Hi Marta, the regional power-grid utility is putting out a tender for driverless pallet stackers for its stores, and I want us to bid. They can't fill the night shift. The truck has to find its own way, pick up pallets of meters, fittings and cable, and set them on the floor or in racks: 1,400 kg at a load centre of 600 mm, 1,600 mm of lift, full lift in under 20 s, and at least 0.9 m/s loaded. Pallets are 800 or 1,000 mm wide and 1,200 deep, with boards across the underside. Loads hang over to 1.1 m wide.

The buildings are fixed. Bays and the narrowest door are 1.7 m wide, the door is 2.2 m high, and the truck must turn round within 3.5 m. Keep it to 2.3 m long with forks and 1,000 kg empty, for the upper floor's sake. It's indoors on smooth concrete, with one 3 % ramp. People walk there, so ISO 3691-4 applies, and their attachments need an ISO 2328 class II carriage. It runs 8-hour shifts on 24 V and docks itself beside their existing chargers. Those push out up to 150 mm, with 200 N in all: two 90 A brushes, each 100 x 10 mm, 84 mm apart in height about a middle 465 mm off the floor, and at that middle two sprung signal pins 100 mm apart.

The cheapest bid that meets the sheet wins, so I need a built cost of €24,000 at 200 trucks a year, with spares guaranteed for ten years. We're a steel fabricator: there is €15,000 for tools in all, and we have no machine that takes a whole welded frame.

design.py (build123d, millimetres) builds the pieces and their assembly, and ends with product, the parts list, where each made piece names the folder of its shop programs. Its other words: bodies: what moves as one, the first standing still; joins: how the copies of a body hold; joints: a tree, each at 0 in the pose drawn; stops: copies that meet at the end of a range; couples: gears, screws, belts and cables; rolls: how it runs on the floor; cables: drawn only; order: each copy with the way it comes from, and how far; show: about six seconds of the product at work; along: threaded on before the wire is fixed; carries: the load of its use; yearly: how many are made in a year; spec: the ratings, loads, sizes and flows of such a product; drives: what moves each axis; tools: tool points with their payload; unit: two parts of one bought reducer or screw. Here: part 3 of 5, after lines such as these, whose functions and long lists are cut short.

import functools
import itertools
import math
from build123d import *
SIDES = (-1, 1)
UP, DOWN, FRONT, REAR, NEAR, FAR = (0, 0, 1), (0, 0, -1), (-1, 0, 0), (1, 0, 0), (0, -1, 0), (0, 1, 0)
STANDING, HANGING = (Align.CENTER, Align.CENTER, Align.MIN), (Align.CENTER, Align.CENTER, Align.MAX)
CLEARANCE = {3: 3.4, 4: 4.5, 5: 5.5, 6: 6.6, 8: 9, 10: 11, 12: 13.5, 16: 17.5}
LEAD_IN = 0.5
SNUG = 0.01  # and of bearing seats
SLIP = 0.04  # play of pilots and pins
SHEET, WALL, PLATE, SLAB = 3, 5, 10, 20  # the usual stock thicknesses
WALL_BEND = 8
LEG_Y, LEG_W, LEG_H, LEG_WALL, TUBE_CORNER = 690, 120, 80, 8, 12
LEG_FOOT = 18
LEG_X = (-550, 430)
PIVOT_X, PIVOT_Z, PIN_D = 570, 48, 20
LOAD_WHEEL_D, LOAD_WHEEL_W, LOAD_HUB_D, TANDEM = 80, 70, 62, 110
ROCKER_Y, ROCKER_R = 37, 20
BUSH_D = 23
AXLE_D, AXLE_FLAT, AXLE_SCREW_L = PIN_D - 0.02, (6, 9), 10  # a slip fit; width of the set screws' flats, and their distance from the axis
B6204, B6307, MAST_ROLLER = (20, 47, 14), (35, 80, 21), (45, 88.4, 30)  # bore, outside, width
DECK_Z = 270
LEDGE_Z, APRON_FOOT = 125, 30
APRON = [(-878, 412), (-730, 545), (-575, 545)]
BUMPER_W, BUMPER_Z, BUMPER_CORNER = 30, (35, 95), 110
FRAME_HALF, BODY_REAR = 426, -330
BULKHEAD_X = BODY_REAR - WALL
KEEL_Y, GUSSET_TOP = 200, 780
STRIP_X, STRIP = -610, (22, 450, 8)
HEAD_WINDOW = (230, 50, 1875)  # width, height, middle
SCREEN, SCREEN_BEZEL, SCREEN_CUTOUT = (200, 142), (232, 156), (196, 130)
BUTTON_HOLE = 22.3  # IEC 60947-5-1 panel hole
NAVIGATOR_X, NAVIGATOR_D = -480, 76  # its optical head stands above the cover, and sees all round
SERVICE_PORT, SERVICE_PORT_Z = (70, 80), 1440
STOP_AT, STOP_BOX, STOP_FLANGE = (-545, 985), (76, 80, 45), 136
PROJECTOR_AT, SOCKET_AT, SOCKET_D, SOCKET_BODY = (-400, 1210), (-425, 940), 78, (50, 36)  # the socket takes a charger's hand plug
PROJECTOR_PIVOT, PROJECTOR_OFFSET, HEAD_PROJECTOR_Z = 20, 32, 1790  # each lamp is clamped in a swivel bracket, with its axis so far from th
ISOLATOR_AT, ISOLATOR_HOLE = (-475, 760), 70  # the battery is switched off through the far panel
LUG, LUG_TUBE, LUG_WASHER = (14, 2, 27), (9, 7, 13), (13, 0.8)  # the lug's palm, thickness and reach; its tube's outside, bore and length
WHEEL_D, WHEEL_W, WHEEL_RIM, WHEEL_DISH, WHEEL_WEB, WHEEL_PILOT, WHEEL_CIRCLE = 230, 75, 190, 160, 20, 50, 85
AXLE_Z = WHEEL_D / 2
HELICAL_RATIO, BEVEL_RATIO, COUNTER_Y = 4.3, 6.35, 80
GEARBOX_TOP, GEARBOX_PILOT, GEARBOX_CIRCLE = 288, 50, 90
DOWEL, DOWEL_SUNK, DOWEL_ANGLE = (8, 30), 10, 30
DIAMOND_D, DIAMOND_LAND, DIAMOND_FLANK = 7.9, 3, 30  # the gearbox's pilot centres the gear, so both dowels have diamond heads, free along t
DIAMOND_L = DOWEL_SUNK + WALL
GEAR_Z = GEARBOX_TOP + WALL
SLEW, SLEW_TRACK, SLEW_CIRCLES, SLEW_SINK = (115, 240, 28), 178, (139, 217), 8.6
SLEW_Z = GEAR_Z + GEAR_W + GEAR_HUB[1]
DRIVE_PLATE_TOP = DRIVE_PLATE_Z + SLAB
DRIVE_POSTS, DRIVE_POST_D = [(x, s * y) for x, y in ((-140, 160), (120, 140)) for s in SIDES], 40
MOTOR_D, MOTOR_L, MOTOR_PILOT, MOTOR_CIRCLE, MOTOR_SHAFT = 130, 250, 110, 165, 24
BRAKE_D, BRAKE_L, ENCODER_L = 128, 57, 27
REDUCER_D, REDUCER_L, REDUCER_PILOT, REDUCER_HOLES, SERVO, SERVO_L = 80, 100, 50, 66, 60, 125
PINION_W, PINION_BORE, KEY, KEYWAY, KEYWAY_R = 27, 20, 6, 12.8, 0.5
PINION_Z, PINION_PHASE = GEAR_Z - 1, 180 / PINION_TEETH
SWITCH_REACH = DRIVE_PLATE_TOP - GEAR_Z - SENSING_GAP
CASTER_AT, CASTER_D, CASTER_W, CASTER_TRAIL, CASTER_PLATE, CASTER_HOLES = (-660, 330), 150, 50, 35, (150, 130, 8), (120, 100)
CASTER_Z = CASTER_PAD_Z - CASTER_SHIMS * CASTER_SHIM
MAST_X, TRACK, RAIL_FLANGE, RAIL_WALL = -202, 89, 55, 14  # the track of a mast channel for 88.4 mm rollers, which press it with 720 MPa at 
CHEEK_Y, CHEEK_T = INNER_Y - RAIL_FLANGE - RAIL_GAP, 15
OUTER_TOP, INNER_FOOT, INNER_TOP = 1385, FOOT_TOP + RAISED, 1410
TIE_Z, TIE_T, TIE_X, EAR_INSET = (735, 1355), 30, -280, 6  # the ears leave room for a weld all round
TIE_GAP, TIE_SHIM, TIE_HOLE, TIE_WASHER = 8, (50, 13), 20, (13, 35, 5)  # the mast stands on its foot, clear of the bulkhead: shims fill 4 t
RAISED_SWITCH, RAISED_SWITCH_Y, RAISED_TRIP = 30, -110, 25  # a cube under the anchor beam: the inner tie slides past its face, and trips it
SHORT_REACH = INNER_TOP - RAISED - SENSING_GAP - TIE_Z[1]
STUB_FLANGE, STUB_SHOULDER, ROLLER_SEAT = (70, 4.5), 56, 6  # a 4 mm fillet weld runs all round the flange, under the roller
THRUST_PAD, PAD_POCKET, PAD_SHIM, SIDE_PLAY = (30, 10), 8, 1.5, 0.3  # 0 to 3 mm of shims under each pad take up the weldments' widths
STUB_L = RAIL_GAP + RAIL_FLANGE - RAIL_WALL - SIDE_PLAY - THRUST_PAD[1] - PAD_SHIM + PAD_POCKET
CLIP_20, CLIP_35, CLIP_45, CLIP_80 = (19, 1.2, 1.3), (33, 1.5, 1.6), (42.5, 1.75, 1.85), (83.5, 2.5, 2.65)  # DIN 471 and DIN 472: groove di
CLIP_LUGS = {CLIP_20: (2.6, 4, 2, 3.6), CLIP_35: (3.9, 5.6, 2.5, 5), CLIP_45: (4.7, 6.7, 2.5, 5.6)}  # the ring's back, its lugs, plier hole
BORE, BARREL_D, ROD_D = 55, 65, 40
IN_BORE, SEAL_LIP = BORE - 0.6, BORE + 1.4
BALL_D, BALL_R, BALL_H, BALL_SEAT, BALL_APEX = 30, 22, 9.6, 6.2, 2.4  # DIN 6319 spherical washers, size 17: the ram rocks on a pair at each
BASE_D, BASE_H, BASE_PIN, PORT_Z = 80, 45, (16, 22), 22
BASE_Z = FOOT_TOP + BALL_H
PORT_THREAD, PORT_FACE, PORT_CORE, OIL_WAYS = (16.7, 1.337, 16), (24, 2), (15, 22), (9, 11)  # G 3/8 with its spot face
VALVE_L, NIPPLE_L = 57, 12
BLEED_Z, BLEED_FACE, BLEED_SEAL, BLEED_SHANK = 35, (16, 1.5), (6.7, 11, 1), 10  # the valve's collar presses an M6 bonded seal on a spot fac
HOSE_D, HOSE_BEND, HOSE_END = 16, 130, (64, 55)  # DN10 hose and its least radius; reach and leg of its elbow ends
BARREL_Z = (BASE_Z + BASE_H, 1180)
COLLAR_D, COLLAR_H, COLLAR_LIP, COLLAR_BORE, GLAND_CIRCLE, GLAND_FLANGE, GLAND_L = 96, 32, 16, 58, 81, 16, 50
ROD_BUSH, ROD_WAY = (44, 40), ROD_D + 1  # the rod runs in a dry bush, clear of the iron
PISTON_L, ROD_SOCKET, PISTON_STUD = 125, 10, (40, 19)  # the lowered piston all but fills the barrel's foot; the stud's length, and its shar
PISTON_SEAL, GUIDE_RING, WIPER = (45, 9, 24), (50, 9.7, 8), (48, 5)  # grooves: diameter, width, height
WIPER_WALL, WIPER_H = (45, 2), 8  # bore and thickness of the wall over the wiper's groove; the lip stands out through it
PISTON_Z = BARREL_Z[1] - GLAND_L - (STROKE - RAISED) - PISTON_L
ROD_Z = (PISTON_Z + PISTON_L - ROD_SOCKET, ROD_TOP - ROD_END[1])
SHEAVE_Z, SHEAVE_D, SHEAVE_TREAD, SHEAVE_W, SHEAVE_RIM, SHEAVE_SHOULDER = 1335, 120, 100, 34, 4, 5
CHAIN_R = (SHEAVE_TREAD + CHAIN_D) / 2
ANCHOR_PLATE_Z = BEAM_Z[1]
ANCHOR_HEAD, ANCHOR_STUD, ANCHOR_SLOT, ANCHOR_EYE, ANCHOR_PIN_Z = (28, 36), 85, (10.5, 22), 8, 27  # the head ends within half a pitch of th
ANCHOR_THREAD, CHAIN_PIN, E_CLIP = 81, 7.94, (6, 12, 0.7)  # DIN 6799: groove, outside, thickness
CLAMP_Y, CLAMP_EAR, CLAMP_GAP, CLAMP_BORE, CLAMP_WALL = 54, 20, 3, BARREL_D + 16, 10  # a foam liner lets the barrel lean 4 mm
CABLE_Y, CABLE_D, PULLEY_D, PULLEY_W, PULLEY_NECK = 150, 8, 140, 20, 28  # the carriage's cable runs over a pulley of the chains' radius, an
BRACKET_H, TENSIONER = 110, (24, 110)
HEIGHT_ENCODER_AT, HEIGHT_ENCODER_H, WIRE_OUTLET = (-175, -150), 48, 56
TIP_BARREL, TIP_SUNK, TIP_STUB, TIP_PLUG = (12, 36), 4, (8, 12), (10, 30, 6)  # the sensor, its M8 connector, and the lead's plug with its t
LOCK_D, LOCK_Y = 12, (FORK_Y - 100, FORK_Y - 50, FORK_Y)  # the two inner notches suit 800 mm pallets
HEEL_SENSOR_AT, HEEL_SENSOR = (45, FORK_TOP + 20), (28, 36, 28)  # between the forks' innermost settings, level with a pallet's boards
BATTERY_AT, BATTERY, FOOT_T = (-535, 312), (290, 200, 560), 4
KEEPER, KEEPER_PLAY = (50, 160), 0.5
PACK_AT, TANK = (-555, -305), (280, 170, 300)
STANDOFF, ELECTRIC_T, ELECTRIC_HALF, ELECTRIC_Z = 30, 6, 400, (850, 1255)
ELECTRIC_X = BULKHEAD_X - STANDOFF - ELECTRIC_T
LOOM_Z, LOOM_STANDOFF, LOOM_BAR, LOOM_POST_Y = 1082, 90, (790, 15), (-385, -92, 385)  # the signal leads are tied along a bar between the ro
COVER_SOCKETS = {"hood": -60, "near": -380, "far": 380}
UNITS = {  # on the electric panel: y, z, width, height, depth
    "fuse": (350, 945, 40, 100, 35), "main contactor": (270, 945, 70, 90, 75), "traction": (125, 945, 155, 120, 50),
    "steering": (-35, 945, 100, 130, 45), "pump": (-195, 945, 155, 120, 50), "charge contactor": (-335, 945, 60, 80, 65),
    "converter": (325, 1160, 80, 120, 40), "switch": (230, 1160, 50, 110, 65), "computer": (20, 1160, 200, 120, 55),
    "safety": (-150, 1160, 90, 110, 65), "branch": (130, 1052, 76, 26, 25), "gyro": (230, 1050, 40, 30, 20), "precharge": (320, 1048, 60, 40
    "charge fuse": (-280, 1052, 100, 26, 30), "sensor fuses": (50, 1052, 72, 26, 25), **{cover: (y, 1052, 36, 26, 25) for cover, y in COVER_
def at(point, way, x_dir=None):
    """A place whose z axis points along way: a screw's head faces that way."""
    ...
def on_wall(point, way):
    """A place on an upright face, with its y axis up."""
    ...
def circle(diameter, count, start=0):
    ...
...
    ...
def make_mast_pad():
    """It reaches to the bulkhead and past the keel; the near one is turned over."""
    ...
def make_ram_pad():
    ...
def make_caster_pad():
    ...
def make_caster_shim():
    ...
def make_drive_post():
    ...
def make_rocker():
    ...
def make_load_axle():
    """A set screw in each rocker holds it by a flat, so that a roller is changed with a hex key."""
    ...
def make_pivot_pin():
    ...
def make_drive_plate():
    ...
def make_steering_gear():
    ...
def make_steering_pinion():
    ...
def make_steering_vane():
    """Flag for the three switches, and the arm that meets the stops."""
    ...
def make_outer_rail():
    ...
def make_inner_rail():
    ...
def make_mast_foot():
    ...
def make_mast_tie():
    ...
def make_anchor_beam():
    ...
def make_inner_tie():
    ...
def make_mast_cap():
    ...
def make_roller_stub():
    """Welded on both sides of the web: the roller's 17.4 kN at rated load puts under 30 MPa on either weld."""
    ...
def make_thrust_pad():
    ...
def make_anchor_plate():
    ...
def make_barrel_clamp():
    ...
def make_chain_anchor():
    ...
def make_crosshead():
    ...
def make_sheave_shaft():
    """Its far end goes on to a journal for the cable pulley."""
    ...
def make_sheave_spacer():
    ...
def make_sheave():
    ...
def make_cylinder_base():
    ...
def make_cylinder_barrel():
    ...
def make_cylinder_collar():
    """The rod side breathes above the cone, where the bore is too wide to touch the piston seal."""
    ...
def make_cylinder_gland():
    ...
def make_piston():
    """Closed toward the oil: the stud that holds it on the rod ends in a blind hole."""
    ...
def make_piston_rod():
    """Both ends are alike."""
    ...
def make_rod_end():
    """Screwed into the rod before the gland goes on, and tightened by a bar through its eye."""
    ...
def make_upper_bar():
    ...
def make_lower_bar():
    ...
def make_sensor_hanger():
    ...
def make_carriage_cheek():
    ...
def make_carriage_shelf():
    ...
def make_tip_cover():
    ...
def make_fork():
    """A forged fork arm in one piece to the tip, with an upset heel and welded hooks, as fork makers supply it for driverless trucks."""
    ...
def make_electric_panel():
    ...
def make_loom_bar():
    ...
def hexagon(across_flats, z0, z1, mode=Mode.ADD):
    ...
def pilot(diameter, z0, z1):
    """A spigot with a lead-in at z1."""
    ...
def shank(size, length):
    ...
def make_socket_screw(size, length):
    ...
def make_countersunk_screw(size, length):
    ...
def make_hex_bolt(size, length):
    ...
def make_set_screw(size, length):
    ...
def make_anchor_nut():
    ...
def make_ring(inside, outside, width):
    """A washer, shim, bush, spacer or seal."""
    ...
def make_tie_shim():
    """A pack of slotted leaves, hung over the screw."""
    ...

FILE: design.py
def make_rod_wiper():
    (outside, width), neck = WIPER, WIPER_WALL[0] - 0.5
    with BuildPart() as wiper:
        revolve(half_section([(ROD_WAY, 0), (outside, 0), (outside, width), (neck, width), (ROD_WAY, WIPER_H), (ROD_D, WIPER_H), (ROD_D, WIPER_H - 1), (ROD_WAY, width)]), Axis.Z)
    return wiper.part


def make_ball_seat():
    with BuildPart() as seat:
        boss(BALL_D, 0, BALL_SEAT)
        with Locations((0, 0, BALL_APEX + BALL_R)):
            Sphere(BALL_R, mode=Mode.SUBTRACT)
        bore(19, 0, BALL_SEAT)
    return seat.part


def make_ball_washer():
    with BuildPart() as washer:
        boss(BALL_D, 0, BALL_H)
        with Locations((0, 0, BALL_APEX + BALL_R)):
            Sphere(BALL_R, mode=Mode.INTERSECT)
        bore(17, 0, BALL_H)
    return washer.part


def make_dowel():
    """Diamond pin. A keyed punch presses its shank flush into the gear, with the two lands facing the way that the gear turns."""
    slope = math.tan(math.radians(DIAMOND_FLANK))
    corner = (DIAMOND_LAND + slope * math.sqrt(DIAMOND_D**2 - DIAMOND_LAND**2)) / 2
    with BuildPart() as pin:
        boss(DIAMOND_D, 0, DIAMOND_L)
        boss(DOWEL[0], DIAMOND_L, DOWEL[1])
        rims = pin.edges().filter_by(GeomType.CIRCLE).sort_by(Axis.Z)
        chamfer([rims[0], rims[-1]], LEAD_IN)
        with BuildSketch():
            Circle(DOWEL[0])
            outline([(corner, 0), (0, corner / slope), (-corner, 0), (0, -corner / slope)], Mode.SUBTRACT)
        extrude(amount=DIAMOND_L, mode=Mode.SUBTRACT)
    return pin.part


E_CLIP_Z = -ANCHOR_HEAD[0] - 0.4 - E_CLIP[2]


def make_chain_pin():
    near, far = E_CLIP_Z + E_CLIP[2] + 0.04, E_CLIP_Z
    with BuildPart() as pin:
        revolve(half_section([(0, 2.5), (12, 2.5), (12, 0), (CHAIN_PIN, 0), (CHAIN_PIN, near), (E_CLIP[0], near), (E_CLIP[0], far), (CHAIN_PIN, far), *shank(CHAIN_PIN, 2.5 - far)[1:]]), Axis.Z)
    return pin.part


def make_e_clip():
    groove, outside, thickness = E_CLIP
    with BuildPart() as clip:
        with BuildSketch():
            Circle(outside / 2)
            Circle(groove / 2, mode=Mode.SUBTRACT)
            patch(0, outside, -0.44 * groove, 0.44 * groove, mode=Mode.SUBTRACT)
        extrude(amount=thickness)
    return clip.part


def make_standoff(size, length, stud):
    with BuildPart() as standoff:
        hexagon({3: 5.5, 4: 7, 5: 8}[size], 0, length)
        boss(size, 0, -stud)
        bore(size, length, length - 2.3 * size)
    return standoff.part


def make_grommet(hole, wall):
    with BuildPart() as grommet:
        revolve(half_section([(hole - 6, -2), (hole + 5, -2), (hole + 5, 0), (hole, 0), (hole, wall), (1.09 * hole, wall), (hole, wall + 2), (hole - 6, wall + 2)]), Axis.Z)
    return grommet.part


def race(sizes):
    """Where the two rings of a bearing are drawn to meet."""
    return round(sizes[0] + 0.32 * (sizes[1] - sizes[0]), 1)


def make_inner_ring(sizes):
    with BuildPart() as ring:
        boss(race(sizes), 0, sizes[2])
        boss(race(sizes) + 6, 0.3 * sizes[2], 0.7 * sizes[2])  # the balls or rollers
        bore(sizes[0], 0, sizes[2])
    return ring.part


def make_outer_ring(sizes):
    with BuildPart() as ring:
        boss(sizes[1], 0, sizes[2])
        chamfer(ring.edges().filter_by(GeomType.CIRCLE), 1)
        bore(race(sizes) + 0.1, 0, sizes[2])
        bore(race(sizes) + 6.1, 0.3 * sizes[2] - 0.05, 0.7 * sizes[2] + 0.05)
        for z in (0, sizes[2]):  # the seals lie back from the faces
            bore(sizes[1] - 0.25 * (sizes[1] - sizes[0]), z - 0.5, z + 0.5)
    return ring.part


def make_cable_pulley():
    middle, floor = B6204[2] / 2, 2 * CHAIN_R - CABLE_D
    half = [(B6204[1] - 3, PULLEY_W / 2), (PULLEY_D, PULLEY_W / 2), (PULLEY_D, PULLEY_W / 2 - 2), (floor, CABLE_D / 2 + 0.5)]
    with BuildPart() as pulley:
        revolve(half_section([(d, middle + z) for d, z in half] + [(d, middle - z) for d, z in half[::-1]]), Axis.Z)
        add(make_outer_ring(B6204))
    return pulley.part


def make_shaft_circlip(clip):
    inner, (back, lug, hole, gap) = clip[0] / 2, CLIP_LUGS[clip]
    across = gap / 2 + hole
    with BuildPart() as ring:
        with BuildSketch() as flat:
            with Locations((0, 0.2 * back)):
                Circle(inner + 0.8 * back)
            with Locations(*[(s * across, -0.6 * inner) for s in SIDES]):
                Rectangle(2 * hole, inner + lug, align=(Align.CENTER, Align.MAX))
            Circle(inner + lug, mode=Mode.INTERSECT)
            Circle(inner, mode=Mode.SUBTRACT)
            Rectangle(gap, inner + 2 * lug, align=(Align.CENTER, Align.MAX), mode=Mode.SUBTRACT)
            fillet(flat.vertices(), 0.15 * back)
            openings([(s * across, -math.sqrt((inner + lug - hole) ** 2 - across**2)) for s in SIDES], hole)
        extrude(amount=clip[1])
    return ring.part


def make_bore_circlip():
    groove, thickness = CLIP_80[:2]
    with BuildPart() as ring:
        with BuildSketch():
            Circle(groove / 2)
            openings([(0, -1.5)], groove - 11)
            patch(-8, 8, -groove, 0, mode=Mode.SUBTRACT)
        extrude(amount=thickness)
    return ring.part


# ---------------------------------------------------------------- bought: polyurethane wheels
def make_load_hub():
    half, seat = LOAD_WHEEL_W / 2, B6204[1] - SNUG
    end = [(40, half - B6204[2]), (seat, half - B6204[2]), (seat, half - LEAD_IN), (seat + 2 * LEAD_IN, half), (LOAD_HUB_D, half)]
    with BuildPart() as hub:
        revolve(half_section(end + [(d, -z) for d, z in end[::-1]]), Axis.Z)
    return hub.part


def tyre_section(rim, diameter, width, shoulder):
    return half_section([(rim, -width / 2), (diameter - 2 * shoulder, -width / 2), (diameter, shoulder - width / 2), (diameter, width / 2 - shoulder), (diameter - 2 * shoulder, width / 2), (rim, width / 2)])


def make_load_tyre():
    with BuildPart() as tyre:
        revolve(tyre_section(LOAD_HUB_D, LOAD_WHEEL_D, LOAD_WHEEL_W, 2), Axis.Z)
    return tyre.part


def make_drive_hub():
    half, web = WHEEL_W / 2, WHEEL_WEB / 2
    end = [(WHEEL_PILOT, web - 1), (WHEEL_PILOT + 2, web), (WHEEL_DISH - 6, web), (WHEEL_DISH, web + 3), (WHEEL_DISH, half - 1), (WHEEL_DISH + 2, half), (WHEEL_RIM, half)]
    with BuildPart() as hub:
        revolve(half_section(end + [(d, -z) for d, z in end[::-1]]), Axis.Z)
        clear(12, WHEEL_WEB + 1, over(HERE, circle(WHEEL_CIRCLE, 5, 90), web))
    return hub.part


def make_drive_tyre():
    with BuildPart() as tyre:
        revolve(tyre_section(WHEEL_RIM, WHEEL_D, WHEEL_W, 5), Axis.Z)
    return tyre.part


# ---------------------------------------------------------------- bought: drive unit and casters
def slew_track(play):
    middle, ridge = SLEW[2] / 2, 8
    return [(SLEW_TRACK + play, SLEW[2]), (SLEW_TRACK + play, middle + ridge), (SLEW_TRACK + play + 2 * ridge, middle), (SLEW_TRACK + play, middle - ridge), (SLEW_TRACK + play, 0)]


def make_slewing_outer_ring():
    with BuildPart() as ring:
        revolve(half_section([(SLEW[1] - 2, 0), (SLEW[1], 1), (SLEW[1], SLEW[2] - 1), (SLEW[1] - 2, SLEW[2]), *slew_track(0.1)]), Axis.Z)
        bore(CLEARANCE[8], 0, SLEW[2], over(HERE, circle(SLEW_CIRCLES[1], 12, 15)))
        bore(14, 0, SLEW_SINK, over(HERE, circle(SLEW_CIRCLES[1], 12, 15)))
    return ring.part


def make_slewing_inner_ring():
    with BuildPart() as ring:
        revolve(half_section([(SLEW[0] + 2, 0), (SLEW[0], 1), (SLEW[0], SLEW[2] - 1), (SLEW[0] + 2, SLEW[2]), *slew_track(0)]), Axis.Z)
        bore(8, 0, SLEW[2], over(HERE, circle(SLEW_CIRCLES[0], 12)))
    return ring.part


ON_AXLE, ON_COUNTERSHAFT = [at((0, 0, AXLE_Z), FAR)], [Pos(0, COUNTER_Y, 0)]


def make_gearbox_case():
    with BuildPart() as case:
        boss(130, 236, GEARBOX_TOP)
        boss(142, 236, 277, ON_COUNTERSHAFT)
        with BuildSketch(Plane.XY.offset(AXLE_Z)):
            patch(-42, 42, 44, 122, 15)
        extrude(amount=236 - AXLE_Z)
        boss(160, 42, 125, ON_AXLE)
        boss(66, 25.1, 42, ON_AXLE)
        pilot(GEARBOX_PILOT - SLIP, GEARBOX_TOP, GEARBOX_TOP + 14)
        bore(132, 245, 269, ON_COUNTERSHAFT)  # oil bath of the helical pair
        bore(40, 245, 269)
        bore(36.1, 269, GEARBOX_TOP + 14)
        bore(30.1, 190, 245, ON_COUNTERSHAFT)
        bore(146, 52, 100, ON_AXLE)  # oil bath of the bevel pair
        bore(30.1, 160, 190, ON_COUNTERSHAFT)
        bore(45.1, 25, 117, ON_AXLE)
        tap(8, 0, 16, over(HERE, GEARBOX_HOLES, GEARBOX_TOP))
        bore(DOWEL[0] + 0.02, 0, -DOWEL_SUNK - 2, over(HERE, DOWEL_HOLES, GEARBOX_TOP))
    return case.part


def make_gearbox_input():
    """The gears are drawn at their pitch surfaces."""
    with BuildPart() as pinion:
        boss(30, 245.1, 269.1)
        boss(36, 269.1, GEARBOX_TOP + 14)
        boss(39, 267, 268.9)
        bore(MOTOR_SHAFT, 275, GEARBOX_TOP + 14)
        block(0, MOTOR_SHAFT / 2 + 3.3, -4, 4, 275, GEARBOX_TOP + 14, Mode.SUBTRACT)
    return pinion.part


def make_gearbox_countershaft():
    with BuildPart() as shaft:
        revolve(half_section([(0, 160), (15, 160), (21, 184), (30, 186), (30, 245.1), (129, 245.1), (129, 266), (40, 266), (40, 268.9), (0, 268.9)]), Axis.Z)
    return shaft.part


def make_gearbox_output():
    web = WHEEL_WEB / 2
    with BuildPart() as shaft:
        revolve(half_section([(0, -web + 2), (WHEEL_PILOT - 2, -web + 2), (WHEEL_PILOT - SLIP, -web + 3), (WHEEL_PILOT - SLIP, web), (112, web), (112, 25), (45, 25), (45, 52.1), (138, 52.1), (138, 68.8), (90, 71.8), (45, 71.8), (45, 116), (0, 116)]), Axis.Z)
        bore(12, web, 25, over(HERE, circle(WHEEL_CIRCLE, 5, 90)))
    return shaft.part


def make_traction_stator():
    with BuildPart() as stator:
        with BuildSketch():
            RectangleRounded(146, 146, 14)
            openings(MOTOR_HOLES, CLEARANCE[10])
        extrude(amount=12)
        pilot(MOTOR_PILOT - SLIP, 0, -4)
        boss(MOTOR_D - 10, 12, MOTOR_L)
        boss(MOTOR_D, 0, 5, [Pos(0, 0, z) for z in range(30, MOTOR_L - 10, 15)])  # cooling ribs
        block(-32, 32, 50, 95, MOTOR_L - 75, MOTOR_L - 15)  # terminal box
        bore(72, 20, MOTOR_L - 20)
        bore(MOTOR_SHAFT + 0.1, -4, MOTOR_L)
    return stator.part


def make_traction_rotor():
    end = 276 - DRIVE_PLATE_TOP
    with BuildPart() as rotor:
        pilot(MOTOR_SHAFT, MOTOR_L + BRAKE_L + 12, end)
        boss(70, 30, MOTOR_L - 30)
        boss(34, 20.1, MOTOR_L - 20.1)
        block(0, MOTOR_SHAFT / 2 + 3, -4, 4, end + 2, end + 28)  # key
    return rotor.part


def make_traction_brake():
    """It gives 3800 N at the tyre, which carries 5.7 kN when laden, with 250 N on each caster. At a friction of 0.6 and with 0.1 s to set:
    hood first the tyre grips all of it, and stops the truck from 1 m/s in 0.41 m; forks first it grips 2600 N, and stops it from the 0.3 m/s
    allowed that way in 0.07 m (from 1 m/s in 0.55 m). On a slope of 10 % it grips 2700 N at the least, against a pull of 2280 N."""
    with BuildPart() as brake:
        boss(BRAKE_D, MOTOR_L, MOTOR_L + 9)
        boss(BRAKE_D - 18, MOTOR_L + 9, MOTOR_L + 21)  # friction disc and armature
        boss(BRAKE_D, MOTOR_L + 21, MOTOR_L + BRAKE_L)  # magnet with the springs
        bore(MOTOR_SHAFT + 2, MOTOR_L, MOTOR_L + BRAKE_L)
    return brake.part


def make_traction_encoder():
    foot = MOTOR_L + BRAKE_L
    with BuildPart() as encoder:
        boss(60, foot, foot + ENCODER_L)
        fillet(encoder.edges().sort_by(Axis.Z)[-1], 4)
        bore(MOTOR_SHAFT + 1, foot, foot + 14)
    return encoder.part


def make_reducer_case():
    with BuildPart() as case:
        with BuildSketch():
            RectangleRounded(REDUCER_D + 2, REDUCER_D + 2, 6)
            openings(grid(REDUCER_HOLES, REDUCER_HOLES), CLEARANCE[6])
        extrude(amount=PLATE)
        pilot(REDUCER_PILOT - SLIP, 0, -6)
        boss(REDUCER_D - 2, PLATE, REDUCER_L)
        bore(25.1, -6, 20)
        bore(62, 20, REDUCER_L - 15)
        bore(14.1, 20, REDUCER_L)
    return case.part


def make_reducer_output():
    end = PINION_Z - DRIVE_PLATE_TOP
    with BuildPart() as shaft:
        boss(60, 20.1, REDUCER_L - 15.1)  # planet carriers
        boss(25, end + PINION_W, 20.1)
        pilot(PINION_BORE - 0.01, end + PINION_W, end + 0.5)
        with BuildSketch(Plane.XY.offset(end + 3)):
            patch(0, PINION_BORE / 2 + 2.5, 0.01 - KEY / 2, KEY / 2 - 0.01, 0.3)  # key
        extrude(amount=PINION_W - 5)
        bore(15, 60, REDUCER_L)
        tap(6, 0, 18, [at((0, 0, end + 0.5), DOWN)])
    return shaft.part


def make_steering_stator():
    with BuildPart() as stator:
        with BuildSketch(Plane.XY.offset(REDUCER_L)):
            RectangleRounded(SERVO, SERVO, 8)
        extrude(amount=SERVO_L - 25)
        boss(SERVO - 4, REDUCER_L, REDUCER_L + SERVO_L)  # encoder cap
        bore(32, REDUCER_L + 12, REDUCER_L + 88)
        bore(14.1, REDUCER_L, REDUCER_L + 105)
    return stator.part


def make_steering_rotor():
    with BuildPart() as rotor:
        boss(14, 62, REDUCER_L + 103)
        boss(30, REDUCER_L + 12.1, REDUCER_L + 87.9)
    return rotor.part


CASTER_AXLE = at((CASTER_TRAIL, 0, CASTER_D / 2 - CASTER_Z), NEAR)


def make_caster_plate():
    with BuildPart() as plate:
        with BuildSketch():
            RectangleRounded(*CASTER_PLATE[:2], 10)
            openings(grid(*CASTER_HOLES), CLEARANCE[10])
        extrude(amount=-CASTER_PLATE[2])
        boss(100, -CASTER_PLATE[2], -18)  # upper race
        boss(30, -18, -36)  # king pin
        boss(42, -36, -41)
    return plate.part


def make_caster_fork():
    axle, half = CASTER_D / 2 - CASTER_Z, CASTER_W / 2 + 3
    with BuildPart() as fork:
        with BuildSketch(Plane.XZ):
            outline([(-48, -30), (45, -30), (45, -70), (-5, -95), (-5, axle + 22), (CASTER_TRAIL + 20, axle + 18), (CASTER_TRAIL + 20, axle - 18), (-48, axle - 5)])
        extrude(amount=half + 8, both=True)
        block(-50, 60, -half, half, -42, axle - 30, Mode.SUBTRACT)
        boss(100, -18.1, -35.9)  # lower race
        bore(30.1, -18, -36)
        bore(44, -35.9, -43)
        boss(20, -half - 8, half + 8, [CASTER_AXLE])
        springs = [(CASTER_TRAIL - 10, s * (half + 13)) for s in SIDES]
        boss(24, -72, axle + 20, over(HERE, springs))  # the springs of the swing arms
        boss(10, -72, -52, over(HERE, springs))
        with BuildSketch(Plane.XY.offset(-72)):  # their lock nuts set the preload
            with Locations(*springs):
                RegularPolygon(8, 6, major_radius=False)
        extrude(amount=10)
    return fork.part


def make_caster_wheel():
    with BuildPart() as wheel:
        revolve(tyre_section(20.1, CASTER_D, CASTER_W, 4), Axis.Z)
        for s in SIDES:
            bore(CASTER_D - 40, s * CASTER_W / 2, s * (CASTER_W / 2 - 8))
        boss(50, -CASTER_W / 2 - 2.9, CASTER_W / 2 + 2.9)
        bore(20.1, -CASTER_W, CASTER_W)
    return wheel.part


# ---------------------------------------------------------------- bought: power
def feet(length, width, holes):
    with BuildSketch() as flange:
        RectangleRounded(length + 54, width, 8)
        openings(holes, CLEARANCE[8])
    return flange.sketch


BATTERY_STEP = 80
BATTERY_POSTS = [(-100, y) for y in (-50, 0, 50)]


def make_battery():
    length, width, height = BATTERY
    with BuildPart() as battery:
        Box(length, width, height, align=STANDING)
        block(-length / 2, -50, -width / 2, width / 2, height - BATTERY_STEP, height, Mode.SUBTRACT)  # terminal deck
        fillet(battery.edges().filter_by(Axis.Z), 5)
        extrude(feet(length, width - 40, BATTERY_HOLES), amount=FOOT_T)
        boss(24, 0, 20, over(HERE, BATTERY_POSTS, height - BATTERY_STEP))  # plugs: minus, management, plus
        isolator = on_wall((ISOLATOR_AT[0] - BATTERY_AT[0], width / 2, ISOLATOR_AT[1] - DECK_Z), FAR)
        bore(ISOLATOR_HOLE, 0, -16, [isolator])
        with Locations(isolator * Pos(0, 0, -16)):
            Box(46, 12, 24, align=STANDING)  # its handle
    return battery.part


def make_oil_tank():
    with BuildPart() as tank:
        Box(*TANK, align=STANDING)
        fillet(tank.edges().filter_by(Axis.Z), 6)
        extrude(feet(TANK[0], TANK[1] - 40, PACK_HOLES), amount=FOOT_T)
        boss(42, 0, 28, [Pos(-105, 0, TANK[2])])  # filler cap
        boss(22, 0, 8, [at((-TANK[0] / 2, 0, 30), FRONT)])  # drain plug
        tap(8, 0, 12, over(HERE, PUMP_HOLES, TANK[2]))
    return tank.part


PUMP_TOP = TANK[2] + 260
PUMP_POSTS = [(-30, s * 25) for s in SIDES]


def make_pump_motor():
    with BuildPart() as motor:
        boss(127, TANK[2] + 70, PUMP_TOP)
        fillet(motor.edges().sort_by(Axis.Z)[-1], 10)
        boss(12, 0, 14, over(HERE, PUMP_POSTS, PUMP_TOP))
        block(-65, 65, -65, 65, TANK[2], TANK[2] + 70)  # pump and valve block
        block(-65, 65, -TANK[1] / 2, TANK[1] / 2, TANK[2], TANK[2] + 8)
        clear(8, 8, over(HERE, PUMP_HOLES, TANK[2] + 8))
        port = [at((*PUMP_PORT, VALVE_Z), REAR)]  # G 3/8 pressure port
        boss(22, 0, PORT_L, port)
        boss(PORT_THREAD[0], 0, PORT_L + NIPPLE_L, port)
        bore(8, 0, PORT_L + NIPPLE_L, port)
        boss(36, 0, 55, [at((-65, 40, VALVE_Z + 12), FRONT)])  # lowering solenoid
        boss(20, 0, 30, [at((-65, -40, VALVE_Z + 12), FRONT)])  # relief valve
        boss(22, 0, 15, [at((-65, 0, VALVE_Z + 12), FRONT)])  # lowering throttle: the forks sink at one speed, laden or empty
        bore(GAUGE_THREAD[0], 0, -GAUGE_THREAD[2] - 3, [GAUGE_PORT])
    return motor.part


def make_pressure_sensor():
    with BuildPart() as sensor:
        boss(GAUGE_THREAD[0], -GAUGE_THREAD[2], 0)
        hexagon(22, 0, 12)
        boss(22, 12, GAUGE_L - PLUG_H)
        boss(12, 12, GAUGE_L)  # M12 socket
        bore(3, -GAUGE_THREAD[2], 0)
    return sensor.part


def make_burst_valve():
    with BuildPart() as valve:
        hexagon(20, 0, VALVE_L)
        boss(PORT_THREAD[0], -NIPPLE_L, VALVE_L + NIPPLE_L)
        bore(8, -NIPPLE_L, VALVE_L + NIPPLE_L)
    return valve.part


def make_hose_end():
    """Swivel nut, elbow and crimped ferrule."""
    (reach, leg), nut, ferrule = HOSE_END, 19, 34
    with BuildPart() as end:
        with BuildLine(Plane.XZ) as elbow:
            FilletPolyline((0, nut), (0, reach), (leg - ferrule, reach), radius=18)
        with BuildSketch(Plane.XY.offset(nut)) as tube:
            Circle(6.5)
            Circle(4, mode=Mode.SUBTRACT)
        sweep(tube.sketch, elbow.line)
        hexagon(22, 0, nut)
        bore(PORT_THREAD[0], 0, NIPPLE_L - 1)
        bore(8, 0, nut)
        boss(22, leg - ferrule, leg, [at((0, 0, reach), REAR)])
        bore(8, leg - ferrule, leg, [at((0, 0, reach), REAR)])
    return end.part


def make_bleed_valve():
    with BuildPart() as valve:
        boss(6, -BLEED_SHANK, 0)
        hexagon(12, 0, 6)  # the collar, which stays tight on its seal
        hexagon(8, 6, 10)  # the bleed screw
        boss(5, 10, 16)  # takes the bleed hose
        bore(2, 8, 16)
    return valve.part


def make_breather():
    with BuildPart() as breather:
        boss(5, -5, 0)
        hexagon(8, 0, 3.5)
        boss(7, 3.5, 7)  # sintered filter
        bore(2.5, -5, 5)
    return breather.part


def make_cable_bracket():
    with BuildPart() as bracket:
        with BuildSketch():
            patch(-14, 11, -24, 24)
            openings(BRACKET_HOLES, CLEARANCE[4])
        extrude(amount=SHEET)
        block(8, 11, -24, 24, 0, BRACKET_H)
        block(-9, 8, -10, 10, BRACKET_H - 20, BRACKET_H)  # the grip
        bore(CABLE_D, BRACKET_H - 20, BRACKET_H)
    return bracket.part


def make_cable_tensioner():
    with BuildPart() as tensioner:
        extrude(eared_base(30, 56, TENSIONER_HOLES), amount=SHEET)
        boss(TENSIONER[0], 0, TENSIONER[1] - 15)
        boss(CABLE_D + 8, 0, TENSIONER[1])
    return tensioner.part


def make_charge_lug():
    (palm, thickness, reach), (tube, inner, barrel) = LUG, LUG_TUBE
    with BuildPart() as lug:
        with BuildSketch():
            Circle(palm / 2)
            patch(-0.1, palm / 2 + 0.1, -palm / 2, palm / 2)
            Circle(4.2, mode=Mode.SUBTRACT)
        extrude(amount=thickness)
        for x, width, height, corner in ((palm / 2, palm, thickness, 0.2 * thickness), (reach - barrel, tube, tube, tube / 2 - 0.02)):
            with BuildSketch(Plane.YZ.offset(x)):
                with Locations((0, height / 2)):
                    RectangleRounded(width, height, corner)
        loft()
        axis = [at((0, 0, tube / 2), REAR)]
        boss(tube, reach - barrel, reach, axis)
        bore(inner, reach - barrel, reach, axis)
        bore(1.6, tube / 2, 2 * tube, [Pos(reach - barrel + 1.3, 0, 0)])  # to see that the wire is home
    return lug.part


# ---------------------------------------------------------------- bought: units on the electric panel
def unit_case(name):
    """Base plate and case of a unit on the electric panel."""
    width, height, depth = UNITS[name][2:]
    with BuildPart() as case:
        with BuildSketch():
            RectangleRounded(width, height + 24, 3)
            openings(unit_holes(name), CLEARANCE[4])
        extrude(amount=SHEET)
        with BuildSketch():
            RectangleRounded(width, height, 5)
        extrude(amount=depth)
    return case.part


SAFETY_PLUGS = [("supply", "net", "valve"), ("stops", "reset", "edge"), ("far", "front", "near"), ("speed", "angle", "height"), ("out", "mirror", "brake"), ("load", "charge")]
TERMINALS = {  # studs and sockets on the units' faces
    "fuse": {"in": (0, -35), "out": (0, 35)},
    "main contactor": {"in": (-16, 22), "out": (16, 22), "coil": (-16, -22), "mirror": (16, -22)},
    "traction": {"plus": (-55, 35), "minus": (-55, -35), "U": (-10, -35), "V": (20, -35), "W": (50, -35), "signal": (-25, 35), "control": (0, 35), "brake": (25, 35), "can": (50, 35)},
    "steering": {"plus": (-30, 35), "minus": (-30, -35), "motor": (5, -45), "signal": (30, -45), "control": (0, 45), "can": (25, 45)},
    "pump": {"plus": (-55, 35), "minus": (-55, -35), "U": (20, -35), "V": (50, -35), "control": (0, 35), "can": (30, 35)},
    "branch": {"live": (-27, 0), "logic": (-9, 0), "bus": (9, 0), "steering": (27, 0)},
    "sensor fuses": {"in": (-27, 0), "camera": (-9, 0), "scanner": (9, 0), "screen": (27, 0)},
    "precharge": {"in": (-18, 0), "control": (0, 0), "out": (18, 0)},
    "charge fuse": {"out": (-35, 0), "in": (35, 0)},
    "converter": {"in": (0, -40), "key": (0, 0), "out": (0, 40)},
    "switch": {"supply": (-11, 35), "scanner": (11, 35), "camera": (-11, 0), "service": (11, 0), "computer": (-11, -35), "safety": (11, -35)},
    "computer": {"supply": (-75, 35), "net": (-75, -10), "screen": (-10, 35), "gyro": (-75, -40), "can": (70, -35), "io": (70, 0)},
    "safety": {name: (25 * column - 25, 45 - 18 * row) for row, names in enumerate(SAFETY_PLUGS) for column, name in enumerate(names)},
    "gyro": {"plug": (0, 0)}, **{cover: {"loom": (-9, 0), "plug": (9, 0)} for cover in COVER_SOCKETS}}
TERMINALS["charge contactor"] = TERMINALS["main contactor"]
TERMINAL_H = 10


def make_unit(name, ribs=0):
    width, height, depth = UNITS[name][2:]
    with BuildPart() as unit:
        add(unit_case(name))
        for k in range(ribs):  # cooling ribs across the face
            with Locations((0, (k - (ribs - 1) / 2) * 8, depth)):
                Box(width - 70, 3, 5, align=STANDING)
        boss(14, 0, TERMINAL_H, over(HERE, list(TERMINALS[name].values()), depth))
    return unit.part


# ---------------------------------------------------------------- bought: sensors, lamps and controls
def make_proximity_switch(reach):
    with BuildPart() as switch:
        boss(12, -reach, 18)
        hexagon(17, 0, 4)
    return switch.part


def make_tip_sensor():
    (diameter, length), (size, reach) = TIP_BARREL, TIP_STUB
    with BuildPart() as sensor:
        pilot(diameter, 0, -length)
        pilot(size, -length, -length - reach)
        bore(diameter - 3, -0.5, 0)  # its window
    return sensor.part


def make_tip_plug():
    diameter, length, nut = TIP_PLUG
    with BuildPart() as plug:
        boss(diameter, nut - length, nut)
        bore(TIP_STUB[0], 0, nut)
    return plug.part


def eared_base(length, width, holes, screw=4):
    with BuildSketch() as base:
        RectangleRounded(length, width, 4)
        openings(holes, CLEARANCE[screw])
    return base.sketch


def make_raised_switch():
    with BuildPart() as switch:
        extrude(eared_base(RAISED_SWITCH, RAISED_SWITCH + 26, TOP_SWITCH_HOLES), amount=SHEET)
        Box(RAISED_SWITCH, RAISED_SWITCH, RAISED_SWITCH, align=STANDING)
    return switch.part


def make_heel_sensor():
    with BuildPart() as sensor:
        extrude(eared_base(54, HEEL_SENSOR[1], HEEL_HOLES), amount=SHEET)
        Box(*HEEL_SENSOR, align=STANDING)
        bore(18, HEEL_SENSOR[2] - 1, HEEL_SENSOR[2])
    return sensor.part


def make_height_encoder():
    with BuildPart() as encoder:
        extrude(eared_base(70, 90, ENCODER_HOLES), amount=SHEET)
        Box(80, 56, HEIGHT_ENCODER_H, align=STANDING)
        fillet(encoder.edges().group_by(Axis.Z)[-1].filter_by(Axis.Y), 8)
        boss(12, HEIGHT_ENCODER_H, WIRE_OUTLET, [Pos(WIRE_X, 0, 0)])
    return encoder.part


def make_wire_end():
    with BuildPart() as end:
        boss(4, -7, 0)
        hexagon(7, 0, 8)
    return end.part


def make_junction_box():
    with BuildPart() as box:
        extrude(eared_base(60, 90, ENCODER_HOLES), amount=SHEET)
        Box(74, 56, 45, align=STANDING)
    return box.part


def make_safety_scanner():
    with BuildPart() as scanner:
        revolve(half_section([(0, 0), (94, 0), (94, WALL), (68, WALL), (68, 45), (52, 47), (64, 76), (72, 78), (72, 88), (66, 92), (0, 92)]), Axis.Z)
        clear(4, WALL, over(HERE, SCANNER_HOLES, WALL))
        boss(14, 30, 48, [at((0, 0, 25), REAR)])  # M12 plug
    return scanner.part


def make_navigation_scanner():
    with BuildPart() as scanner:
        extrude(eared_base(72, 120, NAVIGATOR_HOLES), amount=SHEET)
        Box(80, 84, 66, align=STANDING)
        revolve(half_section([(0, 66), (NAVIGATOR_D, 66), (NAVIGATOR_D, 78), (NAVIGATOR_D - 12, 80), (NAVIGATOR_D - 2, 112), (NAVIGATOR_D, 112), (NAVIGATOR_D, 118), (0, 118)]), Axis.Z)
        boss(14, 0, PLUG_H, NAVIGATOR_PLUGS)
    return scanner.part


def make_obstacle_camera():
    width, height = HEAD_WINDOW[:2]
    with BuildPart() as camera:
        extrude(eared_base(width + 32, height + 6, CAMERA_HOLES, 3), amount=SHEET)
        Box(width - 20, height - 10, CAMERA_PLUGS[0].position.Z, align=STANDING)
        boss(14, 0, PLUG_H, CAMERA_PLUGS)
        with BuildSketch():
            RectangleRounded(width - 1, height - 1, 14.5)
        extrude(amount=-SHEET)
    return camera.part


def make_service_port():
    with BuildPart() as port:
        extrude(eared_base(*SERVICE_PORT, SERVICE_HOLES, 3), amount=SHEET)
        with BuildSketch():
            RectangleRounded(44, 60, 6)  # its flap
        extrude(amount=9)
        boss(21, -20, 0)
    return port.part


def make_horn():
    with BuildPart() as horn:
        extrude(eared_base(72, 96, HORN_HOLES, 3), amount=SHEET)
        boss(70, 0, 26)
        bore(65, 0, 2)  # its diaphragm
    return horn.part


def make_charge_socket():
    with BuildPart() as socket:
        boss(SOCKET_D, 0, SHEET)
        boss(SOCKET_D - 20, 0, 20)  # its cap
        fillet(socket.edges().sort_by(Axis.Z)[-1], 5)
        boss(SOCKET_BODY[0], -SOCKET_BODY[1], 0)
        with Locations((0, 0, -SOCKET_BODY[1])):
            Box(*SOCKET_SWITCH, align=HANGING)
        clear(3, SHEET, over(HERE, SOCKET_HOLES, SHEET))
    return socket.part


def make_bumper():
    """Rubber switch edge on an aluminium rail, bent round the apron."""
    front, side, end = APRON[0][0] - BUMPER_W, APRON[1][1] + BUMPER_W, APRON[2][0] - WALL_BEND - WALL
    slide = BUMPER_W * 0.4
    with BuildPart() as bumper:
        with BuildSketch(Plane.XY.offset(BUMPER_Z[0])) as plan:
            outline(whole([(front, APRON[0][1] + slide), (APRON[1][0] - slide, side), (0, side)]))
            fillet([v for v in plan.vertices() if v.X < 0], BUMPER_CORNER)
        extrude(amount=BUMPER_Z[1] - BUMPER_Z[0])
        fillet([e for e in bumper.edges() if e.bounding_box().size.Z < 1 and e.center().X < -1], 16)
        with BuildSketch() as room:
            outline(whole(APRON[:2] + [(1, APRON[1][1])]))
            fillet([v for v in room.vertices() if v.X < 0], WALL_BEND + WALL)
            patch(end, 1, -side - 1, side + 1)
        extrude(amount=LEDGE_Z, mode=Mode.SUBTRACT)
        tap(6, WALL, 12, BUMPER_SCREWS)
    return bumper.part

def make_screen_case():
    with BuildPart() as case:
        extrude(eared_base(*SCREEN_BEZEL, SCREEN_HOLES, 3), amount=SHEET)
        with BuildSketch():
            RectangleRounded(SCREEN_CUTOUT[0] - 1, SCREEN_CUTOUT[1] - 1, 4)
        extrude(amount=-30)
    return case.part


def make_screen_glass():
    with BuildPart() as glass:
        with Locations((0, 0, SHEET)):
            Box(*SCREEN, 2, align=STANDING)
    return glass.part


def make_beacon_base():
    with BuildPart() as base:
        boss(112, 0, SHEET)
        boss(90, 0, 8)
        clear(3, SHEET, over(HERE, BEACON_HOLES, SHEET))
    return base.part


def make_beacon_lens():
    with BuildPart() as lens:
        boss(88, 8, 24)
        fillet(lens.edges().sort_by(Axis.Z)[-1], 13)
    return lens.part


LAMP_AXIS, LAMP_PIVOT = [Pos(0, PROJECTOR_OFFSET, 0)], [at((0, 0, 0), REAR)]


def make_projector_bracket():
    """Its screw squeezes the lamp's lug between two cheeks."""
    pivot = [Pos(0, 0, PROJECTOR_PIVOT) * LAMP_PIVOT[0]]
    with BuildPart() as bracket:
        extrude(eared_base(54, 30, PROJECTOR_HOLES, 3), amount=SHEET)
        Box(20, 16, PROJECTOR_PIVOT, align=STANDING)
        boss(16, -10, 10, pivot)
        block(-5, 5, -9, 9, 8, 2 * PROJECTOR_PIVOT, Mode.SUBTRACT)
        boss(5, -10, 10, pivot)
        for s in SIDES:
            boss(9, s * 10, s * 14, pivot)  # its head and nut
    return bracket.part


def make_projector_body():
    with BuildPart() as body:
        boss(44, -6, 48, LAMP_AXIS)
        block(-5, 5, 0, PROJECTOR_OFFSET, -6, 6)
        boss(12, -5, 5, LAMP_PIVOT)
        bore(5, -5, 5, LAMP_PIVOT)
    return body.part


def make_projector_lens():
    with BuildPart() as lens:
        boss(40, 48, 62, LAMP_AXIS)
        fillet(lens.edges().sort_by(Axis.Z)[-1], 10)
    return lens.part


def make_light_strip():
    with BuildPart() as strip:
        with BuildSketch():
            SlotOverall(STRIP[1], STRIP[0], rotation=90)
        extrude(amount=STRIP[2])
        fillet(strip.edges().group_by(Axis.Z)[-1], 4)
        bore(4, 0, 6.5, over(HERE, STRIP_HOLES))
    return strip.part


def switch_barrel(collar, height):
    """Collar, M22 thread and contact barrel of a panel switch."""
    return half_section([(0, height), (collar - 3, height), (collar, height - 1.5), (collar, 0), (22, 0), (22, -14), (20, -14), (20, -42), (0, -42)])


def make_push_button():
    with BuildPart() as button:
        revolve(switch_barrel(29.5, 9), Axis.Z)
        boss(22, 9, 12)
    return button.part


def make_key_switch():
    with BuildPart() as switch:
        revolve(switch_barrel(44, 8), Axis.Z)
        boss(22, 8, 16)
        block(-1, 1, -4.5, 4.5, 6, 16, Mode.SUBTRACT)  # keyhole
    return switch.part


def make_stop_box():
    width, height, depth = STOP_BOX
    with BuildPart() as box:
        with BuildSketch():
            RectangleRounded(width, height, 5)
        extrude(amount=depth)
        fillet(box.edges().group_by(Axis.Z)[-1], 2)
        extrude(eared_base(width, STOP_FLANGE, STOP_BOX_HOLES), amount=SHEET)
        with BuildSketch():
            RectangleRounded(width - 2 * SHEET, height - 2 * SHEET, 2)
        extrude(amount=depth - SHEET, mode=Mode.SUBTRACT)
        bore(BUTTON_HOLE, 0, depth)
    return box.part


def make_stop_body():
    with BuildPart() as body:
        revolve(switch_barrel(29.5, 11), Axis.Z)
    return body.part


def make_stop_head():
    with BuildPart() as head:
        boss(40, 20, 39)
        fillet(head.edges().sort_by(Axis.Z)[-1], 9)
        boss(18, 11, 20)
    return head.part


def make_panel_nut():
    with BuildPart() as nut:
        hexagon(27, -6, 0)
        bore(22, -6, 0)
    return nut.part


# ---------------------------------------------------------------- assembly
ON_SIDE = Rot(90, 0, 0)  # a plate drawn in x and z; its thickness runs toward -y

if __name__ == "__main__":
    def copies(piece, places):
        return [place * piece for place in places]

    def both_sides(inner, thickness):
        return [Pos(0, -inner, 0) * ON_SIDE, Pos(0, inner + thickness, 0) * ON_SIDE]

    def grommets(piece):
        hole, wall, places = GROMMETS[piece]
        return copies(make_grommet(hole, wall), places)

    def lifted(places, z):
        return [place * Pos(0, 0, z) for place in places]

    on_plate, on_reducer = DRIVE * Pos(0, 0, DRIVE_PLATE_TOP), STEERING * Pos(0, 0, DRIVE_PLATE_TOP)
    gland = MAST * Pos(0, 0, BARREL_Z[1])
    assembly = Compound(children=[
        Location() * make_cross_member(),  # Cross member-1
        *copies(make_leg(), LEGS),  # Leg
        *copies(make_leg_cap(), [on_wall((LEG_X[0], s * LEG_Y, LEG_FOOT + LEG_H / 2), FRONT) for s in SIDES]),  # Leg cap
        *copies(make_leg_nose(), LEGS),  # Leg nose
        *copies(make_keel(), both_sides(KEEL_Y, PLATE)),  # Keel
        Location() * make_bulkhead(),  # Bulkhead-1
        Location() * make_deck(),  # Deck-1
        Location() * make_skirt(),  # Skirt-1
        Location() * make_ledge(),  # Ledge-1
        Location() * make_apron(),  # Apron-1
        *copies(make_gusset(), both_sides(KEEL_Y, WALL)),  # Gusset
        *copies(make_stile(), both_sides(FRAME_HALF - WALL, WALL)),  # Stile
        *copies(make_hood_tab(), HOOD_TABS),  # Hood tab
        Location() * make_roof(),  # Roof-1
        Pos(BULKHEAD_X, BATTERY_AT[1], DECK_Z + FOOT_T + KEEPER_PLAY) * make_battery_keeper(),  # Battery keeper-1
        *copies(make_mast_pad(), MAST_PADS),  # Mast pad
        Location() * make_ram_pad(),  # Ram pad-1
        *copies(make_caster_pad(), CASTER_PADS),  # Caster pad
        *copies(make_drive_post(), over([DRIVE], DRIVE_POSTS, DECK_Z)),  # Drive post
        *copies(make_rocker(), ROCKERS),  # Rocker
        *copies(make_ring(PIN_D + SLIP, BUSH_D + SLIP, PLATE), ROCKERS),  # Rocker bush
        *copies(make_load_axle(), LOAD_AXLES),  # Load axle
        *copies(make_load_hub(), LOAD_AXLES),  # Load hub
        *copies(make_load_tyre(), LOAD_AXLES),  # Load tyre
        *copies(make_inner_ring(B6204), LOAD_BEARINGS),  # Wheel bearing inner
        *copies(make_outer_ring(B6204), LOAD_BEARINGS),  # Wheel bearing outer
        *copies(make_ring(PIN_D + 0.1, 28, ROCKER_Y - LOAD_WHEEL_W / 2), AXLE_SHIMS),  # Axle shim
        *copies(make_ring(PIN_D + 0.2, 26, LOAD_WHEEL_W - 2 * B6204[2]), AXLE_SPACERS),  # Axle spacer
        *copies(make_set_screw(5, AXLE_SCREW_L), AXLE_SCREWS),  # Axle screw
        *copies(make_pivot_pin(), PIVOTS),  # Pivot pin
        *copies(make_set_screw(6, 12), PIVOT_SCREWS),  # Pivot screw
        Location() * make_bumper(),  # Bumper-1
        *copies(make_socket_screw(6, 16), BUMPER_SCREWS),  # Bumper screw
        *copies(make_caster_plate(), CASTERS),  # Caster plate
        *copies(make_caster_fork(), CASTERS),  # Caster fork
        *copies(make_caster_wheel(), [caster * CASTER_AXLE for caster in CASTERS]),  # Caster wheel
        *copies(make_caster_shim(), CASTER_SHIM_PLACES),  # Caster shim
        *copies(make_hex_bolt(10, 30), CASTER_BOLTS),  # Caster bolt
        DRIVE * make_drive_plate(),  # Drive plate-1
        *copies(make_socket_screw(12, 45), DRIVE_SCREWS),  # Drive plate screw
        DRIVE * Pos(0, 0, SLEW_Z) * make_slewing_outer_ring(),  # Slewing bearing outer-1
        DRIVE * Pos(0, 0, SLEW_Z) * make_slewing_inner_ring(),  # Slewing bearing inner-1
        *copies(make_socket_screw(8, 35), SLEW_SCREWS + GEAR_SCREWS),  # Slewing screw
        DRIVE * Pos(0, 0, GEAR_Z) * make_steering_gear(),  # Steering gear-1
        *copies(make_dowel(), DOWELS),  # Gear dowel
        DRIVE * Pos(0, 0, GEARBOX_TOP) * make_steering_vane(),  # Steering vane-1
        DRIVE * make_gearbox_case(),  # Gearbox case-1
        DRIVE * make_gearbox_input(),  # Gearbox input-1
        DRIVE * ON_COUNTERSHAFT[0] * make_gearbox_countershaft(),  # Gearbox countershaft-1
        DRIVE * ON_AXLE[0] * Rot(0, 0, 180) * make_gearbox_output(),  # Gearbox output-1
        *copies(make_socket_screw(8, 50), GEARBOX_SCREWS),  # Gearbox screw
        DRIVE_AXLE * make_drive_hub(),  # Drive hub-1
        DRIVE_AXLE * make_drive_tyre(),  # Drive tyre-1
        *copies(make_socket_screw(12, 35), WHEEL_SCREWS),  # Wheel screw
        on_plate * make_traction_stator(),  # Traction stator-1
        on_plate * make_traction_rotor(),  # Traction rotor-1
        on_plate * make_traction_brake(),  # Traction brake-1
        on_plate * make_traction_encoder(),  # Traction encoder-1
        *copies(make_socket_screw(10, 25), MOTOR_SCREWS),  # Motor screw
        on_reducer * make_reducer_case(),  # Steering reducer case-1
        on_reducer * Rot(0, 0, PINION_PHASE) * make_reducer_output(),  # Steering reducer output-1
        on_reducer * make_steering_stator(),  # Steering stator-1
        on_reducer * make_steering_rotor(),  # Steering rotor-1
        *copies(make_socket_screw(6, 25), REDUCER_SCREWS),  # Reducer screw
        STEERING * Pos(0, 0, PINION_Z) * Rot(0, 0, PINION_PHASE) * make_steering_pinion(),  # Steering pinion-1
        STEERING * Pos(0, 0, PINION_Z - 2) * make_ring(6.4, 28, 2),  # Pinion washer-1
        STEERING * at((0, 0, PINION_Z - 2), DOWN) * make_socket_screw(6, 16),  # Pinion screw-1
        *copies(make_proximity_switch(SWITCH_REACH), [DRIVE * switch for switch in STEERING_SWITCHES]),  # Limit switch
        Location() * make_mast_foot(),  # Mast foot-1
        *copies(make_outer_rail(), HALF_TURN),  # Outer rail
        *copies(make_mast_tie(), [Pos(0, 0, z) for z in TIE_Z]),  # Mast tie
        Location() * make_anchor_beam(),  # Anchor beam-1
        *copies(make_ring(17, 30, 3), MAST_WASHERS),  # Mast washer
        *copies(make_hex_bolt(16, 40), lifted(MAST_WASHERS, 3)),  # Mast bolt
        *copies(make_tie_shim(), lifted(TIE_SEATS, -WALL - TIE_GAP)),  # Tie shim
        *copies(make_ring(*TIE_WASHER), TIE_SEATS),  # Tie washer
        *copies(make_socket_screw(12, 35), lifted(TIE_SEATS, TIE_WASHER[2])),  # Tie screw
        *copies(make_inner_rail(), HALF_TURN),  # Inner rail
        Location() * make_inner_tie(),  # Inner tie-1
        Location() * make_mast_cap(),  # Mast cap-1
        *copies(make_roller_stub(), STUBS),  # Roller stub
        *copies(make_inner_ring(MAST_ROLLER), lifted(STUBS, ROLLER_SEAT)),  # Mast roller inner
        *copies(make_outer_ring(MAST_ROLLER), lifted(STUBS, ROLLER_SEAT)),  # Mast roller outer
        *copies(make_shaft_circlip(CLIP_45), lifted(STUBS, ROLLER_SEAT + MAST_ROLLER[2])),  # Roller circlip
        *copies(make_ring(15, THRUST_PAD[0] - 2, PAD_SHIM), lifted(STUBS, STUB_L - PAD_POCKET)),  # Pad shim
        *copies(make_thrust_pad(), lifted(STUBS, STUB_L - PAD_POCKET + PAD_SHIM)),  # Thrust pad
        MAST * Pos(0, 0, INNER_TOP) * make_crosshead(),  # Crosshead-1
        *copies(make_socket_screw(12, 40), CROSSHEAD_SCREWS + ANCHOR_PLATE_SCREWS),  # Mast screw
        at((MAST_X, 0, SHEAVE_Z), FAR) * make_sheave_shaft(),  # Sheave shaft-1
        *copies(make_sheave_spacer(), SHEAVES),  # Sheave spacer
        *copies(make_sheave(), SHEAVES),  # Sheave
        *copies(make_inner_ring(B6307), SHEAVES),  # Sheave bearing inner
        *copies(make_outer_ring(B6307), SHEAVES),  # Sheave bearing outer
        *copies(make_bore_circlip(), lifted(SHEAVES, B6307[2])),  # Bore circlip
        *copies(make_shaft_circlip(CLIP_35), lifted(SHEAVES, B6307[2])),  # Shaft circlip
        PULLEY * make_inner_ring(B6204),  # Pulley hub-1
        PULLEY * make_cable_pulley(),  # Cable pulley-1
        PULLEY * Pos(0, 0, B6204[2]) * make_shaft_circlip(CLIP_20),  # Pulley circlip-1
        *copies(make_ball_seat(), BALL_JOINTS),  # Ball seat
        *copies(make_ball_washer(), BALL_JOINTS),  # Ball washer
        MAST * Pos(0, 0, BASE_Z) * make_cylinder_base(),  # Cylinder base-1
        MAST * Pos(0, 0, BASE_Z) * BLEEDER * make_ring(*BLEED_SEAL),  # Bleed seal-1
        MAST * Pos(0, 0, BASE_Z) * BLEEDER * Pos(0, 0, BLEED_SEAL[2]) * make_bleed_valve(),  # Bleed valve-1
        MAST * Pos(0, 0, BARREL_Z[0]) * make_cylinder_barrel(),  # Cylinder barrel-1
        gland * make_cylinder_collar(),  # Cylinder collar-1
        gland * make_cylinder_gland(),  # Cylinder gland-1
        gland * Pos(0, 0, 1 - GLAND_L) * make_ring(ROD_D + 0.1, ROD_BUSH[0] + SLIP, ROD_BUSH[1]),  # Rod bush-1
        gland * Pos(0, 0, GLAND_FLANGE - WIPER_WALL[1] - WIPER[1]) * make_rod_wiper(),  # Rod wiper-1
        *copies(make_socket_screw(6, 30), GLAND_SCREWS),  # Gland screw
        gland * BREATHER * make_breather(),  # Breather-1
        MAST * Pos(0, 0, PISTON_Z) * make_piston(),  # Piston-1
        MAST * Pos(0, 0, PISTON_Z + PISTON_SEAL[2]) * make_ring(PISTON_SEAL[0], SEAL_LIP, PISTON_SEAL[1] - 1),  # Piston seal-1
        MAST * Pos(0, 0, PISTON_Z + GUIDE_RING[2]) * make_ring(GUIDE_RING[0], BORE - 0.1, GUIDE_RING[1] - 0.2),  # Guide ring-1
        MAST * Pos(0, 0, ROD_Z[0]) * make_piston_rod(),  # Piston rod-1
        MAST * Pos(0, 0, ROD_Z[1]) * make_rod_end(),  # Rod end-1
        MAST * at((0, 0, ROD_Z[0] - PISTON_STUD[1]), DOWN) * make_set_screw(16, PISTON_STUD[0]),  # Piston stud-1
        ROD_SCREW * make_socket_screw(10, 70),  # Rod screw-1
        at((MAST_X - BASE_D / 2 + PORT_FACE[1], 0, BASE_Z + PORT_Z), FRONT) * make_burst_valve(),  # Burst valve-1
        *copies(make_hose_end(), HOSE_ENDS),  # Hose end
        Location() * make_anchor_plate(),  # Anchor plate-1
        Location() * make_barrel_clamp(),  # Barrel clamp-1
        MAST * Pos(0, 0, ANCHOR_PLATE_Z) * make_ring(BARREL_D, CLAMP_BORE + 1, SLAB),  # Clamp liner-1
        *copies(make_socket_screw(8, 35), CLAMP_SCREWS),  # Clamp screw
        *copies(make_chain_anchor(), ANCHORS),  # Chain anchor
        *copies(make_chain_pin(), CHAIN_PINS),  # Chain pin
        *copies(make_e_clip(), lifted(CHAIN_PINS, E_CLIP_Z)),  # Chain pin clip
        *copies(make_anchor_nut(), ANCHOR_SEATS + lifted(ANCHOR_SEATS, -SLAB - 14.8)),  # Anchor nut
        BOTTOM_SWITCH * make_proximity_switch(SHORT_REACH),  # Lowered switch-1
        TOP_SWITCH * make_raised_switch(),  # Raised switch-1
        HEIGHT_ENCODER * make_height_encoder(),  # Height encoder-1
        WIRE_END * make_wire_end(),  # Wire end-1
        CABLE_BRACKET * make_cable_bracket(),  # Cable bracket-1
        Location() * make_upper_bar(),  # Upper bar-1
        Location() * make_lower_bar(),  # Lower bar-1
        *copies(make_carriage_cheek(), both_sides(CHEEK_Y - CHEEK_T, CHEEK_T)),  # Carriage cheek
        Location() * make_carriage_shelf(),  # Carriage shelf-1
        Location() * make_sensor_hanger(),  # Sensor hanger-1
        CABLE_TENSIONER * make_cable_tensioner(),  # Cable tensioner-1
        JUNCTION_BOX * make_junction_box(),  # Junction box-1
        *copies(make_heel_sensor(), HEEL_SENSORS),  # Heel sensor
        *copies(make_socket_screw(4, 10), ENCODER_SCREWS + SHELF_SCREWS + HEEL_SCREWS + BRACKET_SCREWS + NAVIGATOR_SCREWS + TOP_SWITCH_SCREWS),  # Sensor screw
        *copies(make_fork(), FORKS),  # Fork
        *copies(make_hex_bolt(LOCK_D, 45), [fork * LOCK_SCREW for fork in FORKS]),  # Fork lock screw
        *copies(make_tip_sensor(), [fork * TIP_SENSOR for fork in FORKS]),  # Tip sensor
        *copies(make_set_screw(6, TIP_SCREW_L), [fork * TIP_SCREW for fork in FORKS]),  # Tip screw
        *copies(make_tip_plug(), [fork * TIP_PLUG_SEAT for fork in FORKS]),  # Tip plug
        *copies(make_tip_cover(), FORKS),  # Tip cover
        *copies(make_countersunk_screw(4, 12), [fork * screw for fork in FORKS for screw in TIP_COVER_SCREWS]),  # Tip cover screw
        BATTERY_PLACE * make_battery(),  # Battery-1
        PACK_PLACE * make_oil_tank(),  # Oil tank-1
        PACK_PLACE * make_pump_motor(),  # Pump motor-1
        PACK_PLACE * GAUGE_PORT * make_pressure_sensor(),  # Pressure sensor-1
        *copies(make_socket_screw(8, 16), PUMP_SCREWS),  # Pump screw
        *copies(make_socket_screw(8, 12), FOOT_SCREWS),  # Foot screw
        *copies(make_standoff(5, STANDOFF, 6), STANDOFFS),  # Panel standoff
        Location() * make_electric_panel(),  # Electric panel-1
        *copies(make_standoff(5, LOOM_STANDOFF, 6), LOOM_POSTS),  # Loom standoff
        at((ELECTRIC_X - LOOM_STANDOFF, 0, LOOM_Z), FRONT, FAR) * make_loom_bar(),  # Loom bar-1
        *copies(make_socket_screw(5, 16), lifted(STANDOFFS, STANDOFF + ELECTRIC_T) + lifted(LOOM_POSTS, LOOM_STANDOFF + WALL)),  # Electric panel screw
        *grommets("Hose grommet"),  # Hose grommet
        *grommets("Lead grommet"),  # Lead grommet
        *grommets("Deck grommet"),  # Deck grommet
        *grommets("Keel grommet"),  # Keel grommet
        *grommets("Large panel grommet"),  # Large panel grommet
        *grommets("Small panel grommet"),  # Small panel grommet
        *grommets("Post grommet"),  # Post grommet
        UNIT_PLACES["fuse"] * make_unit("fuse"),  # Main fuse-1
        UNIT_PLACES["branch"] * make_unit("branch"),  # Branch fuses-1
        UNIT_PLACES["sensor fuses"] * make_unit("sensor fuses"),  # Sensor fuses-1
        UNIT_PLACES["main contactor"] * make_unit("main contactor"),  # Contactor-1
        UNIT_PLACES["precharge"] * make_unit("precharge"),  # Precharge unit-1
        UNIT_PLACES["charge contactor"] * make_unit("charge contactor"),  # Charge contactor-1
        UNIT_PLACES["charge fuse"] * make_unit("charge fuse"),  # Charge fuse-1
        *copies(make_unit("hood"), [UNIT_PLACES[cover] for cover in COVER_SOCKETS]),  # Cover socket
        UNIT_PLACES["traction"] * make_unit("traction", 5),  # Traction controller-1
        UNIT_PLACES["steering"] * make_unit("steering", 6),  # Steering controller-1
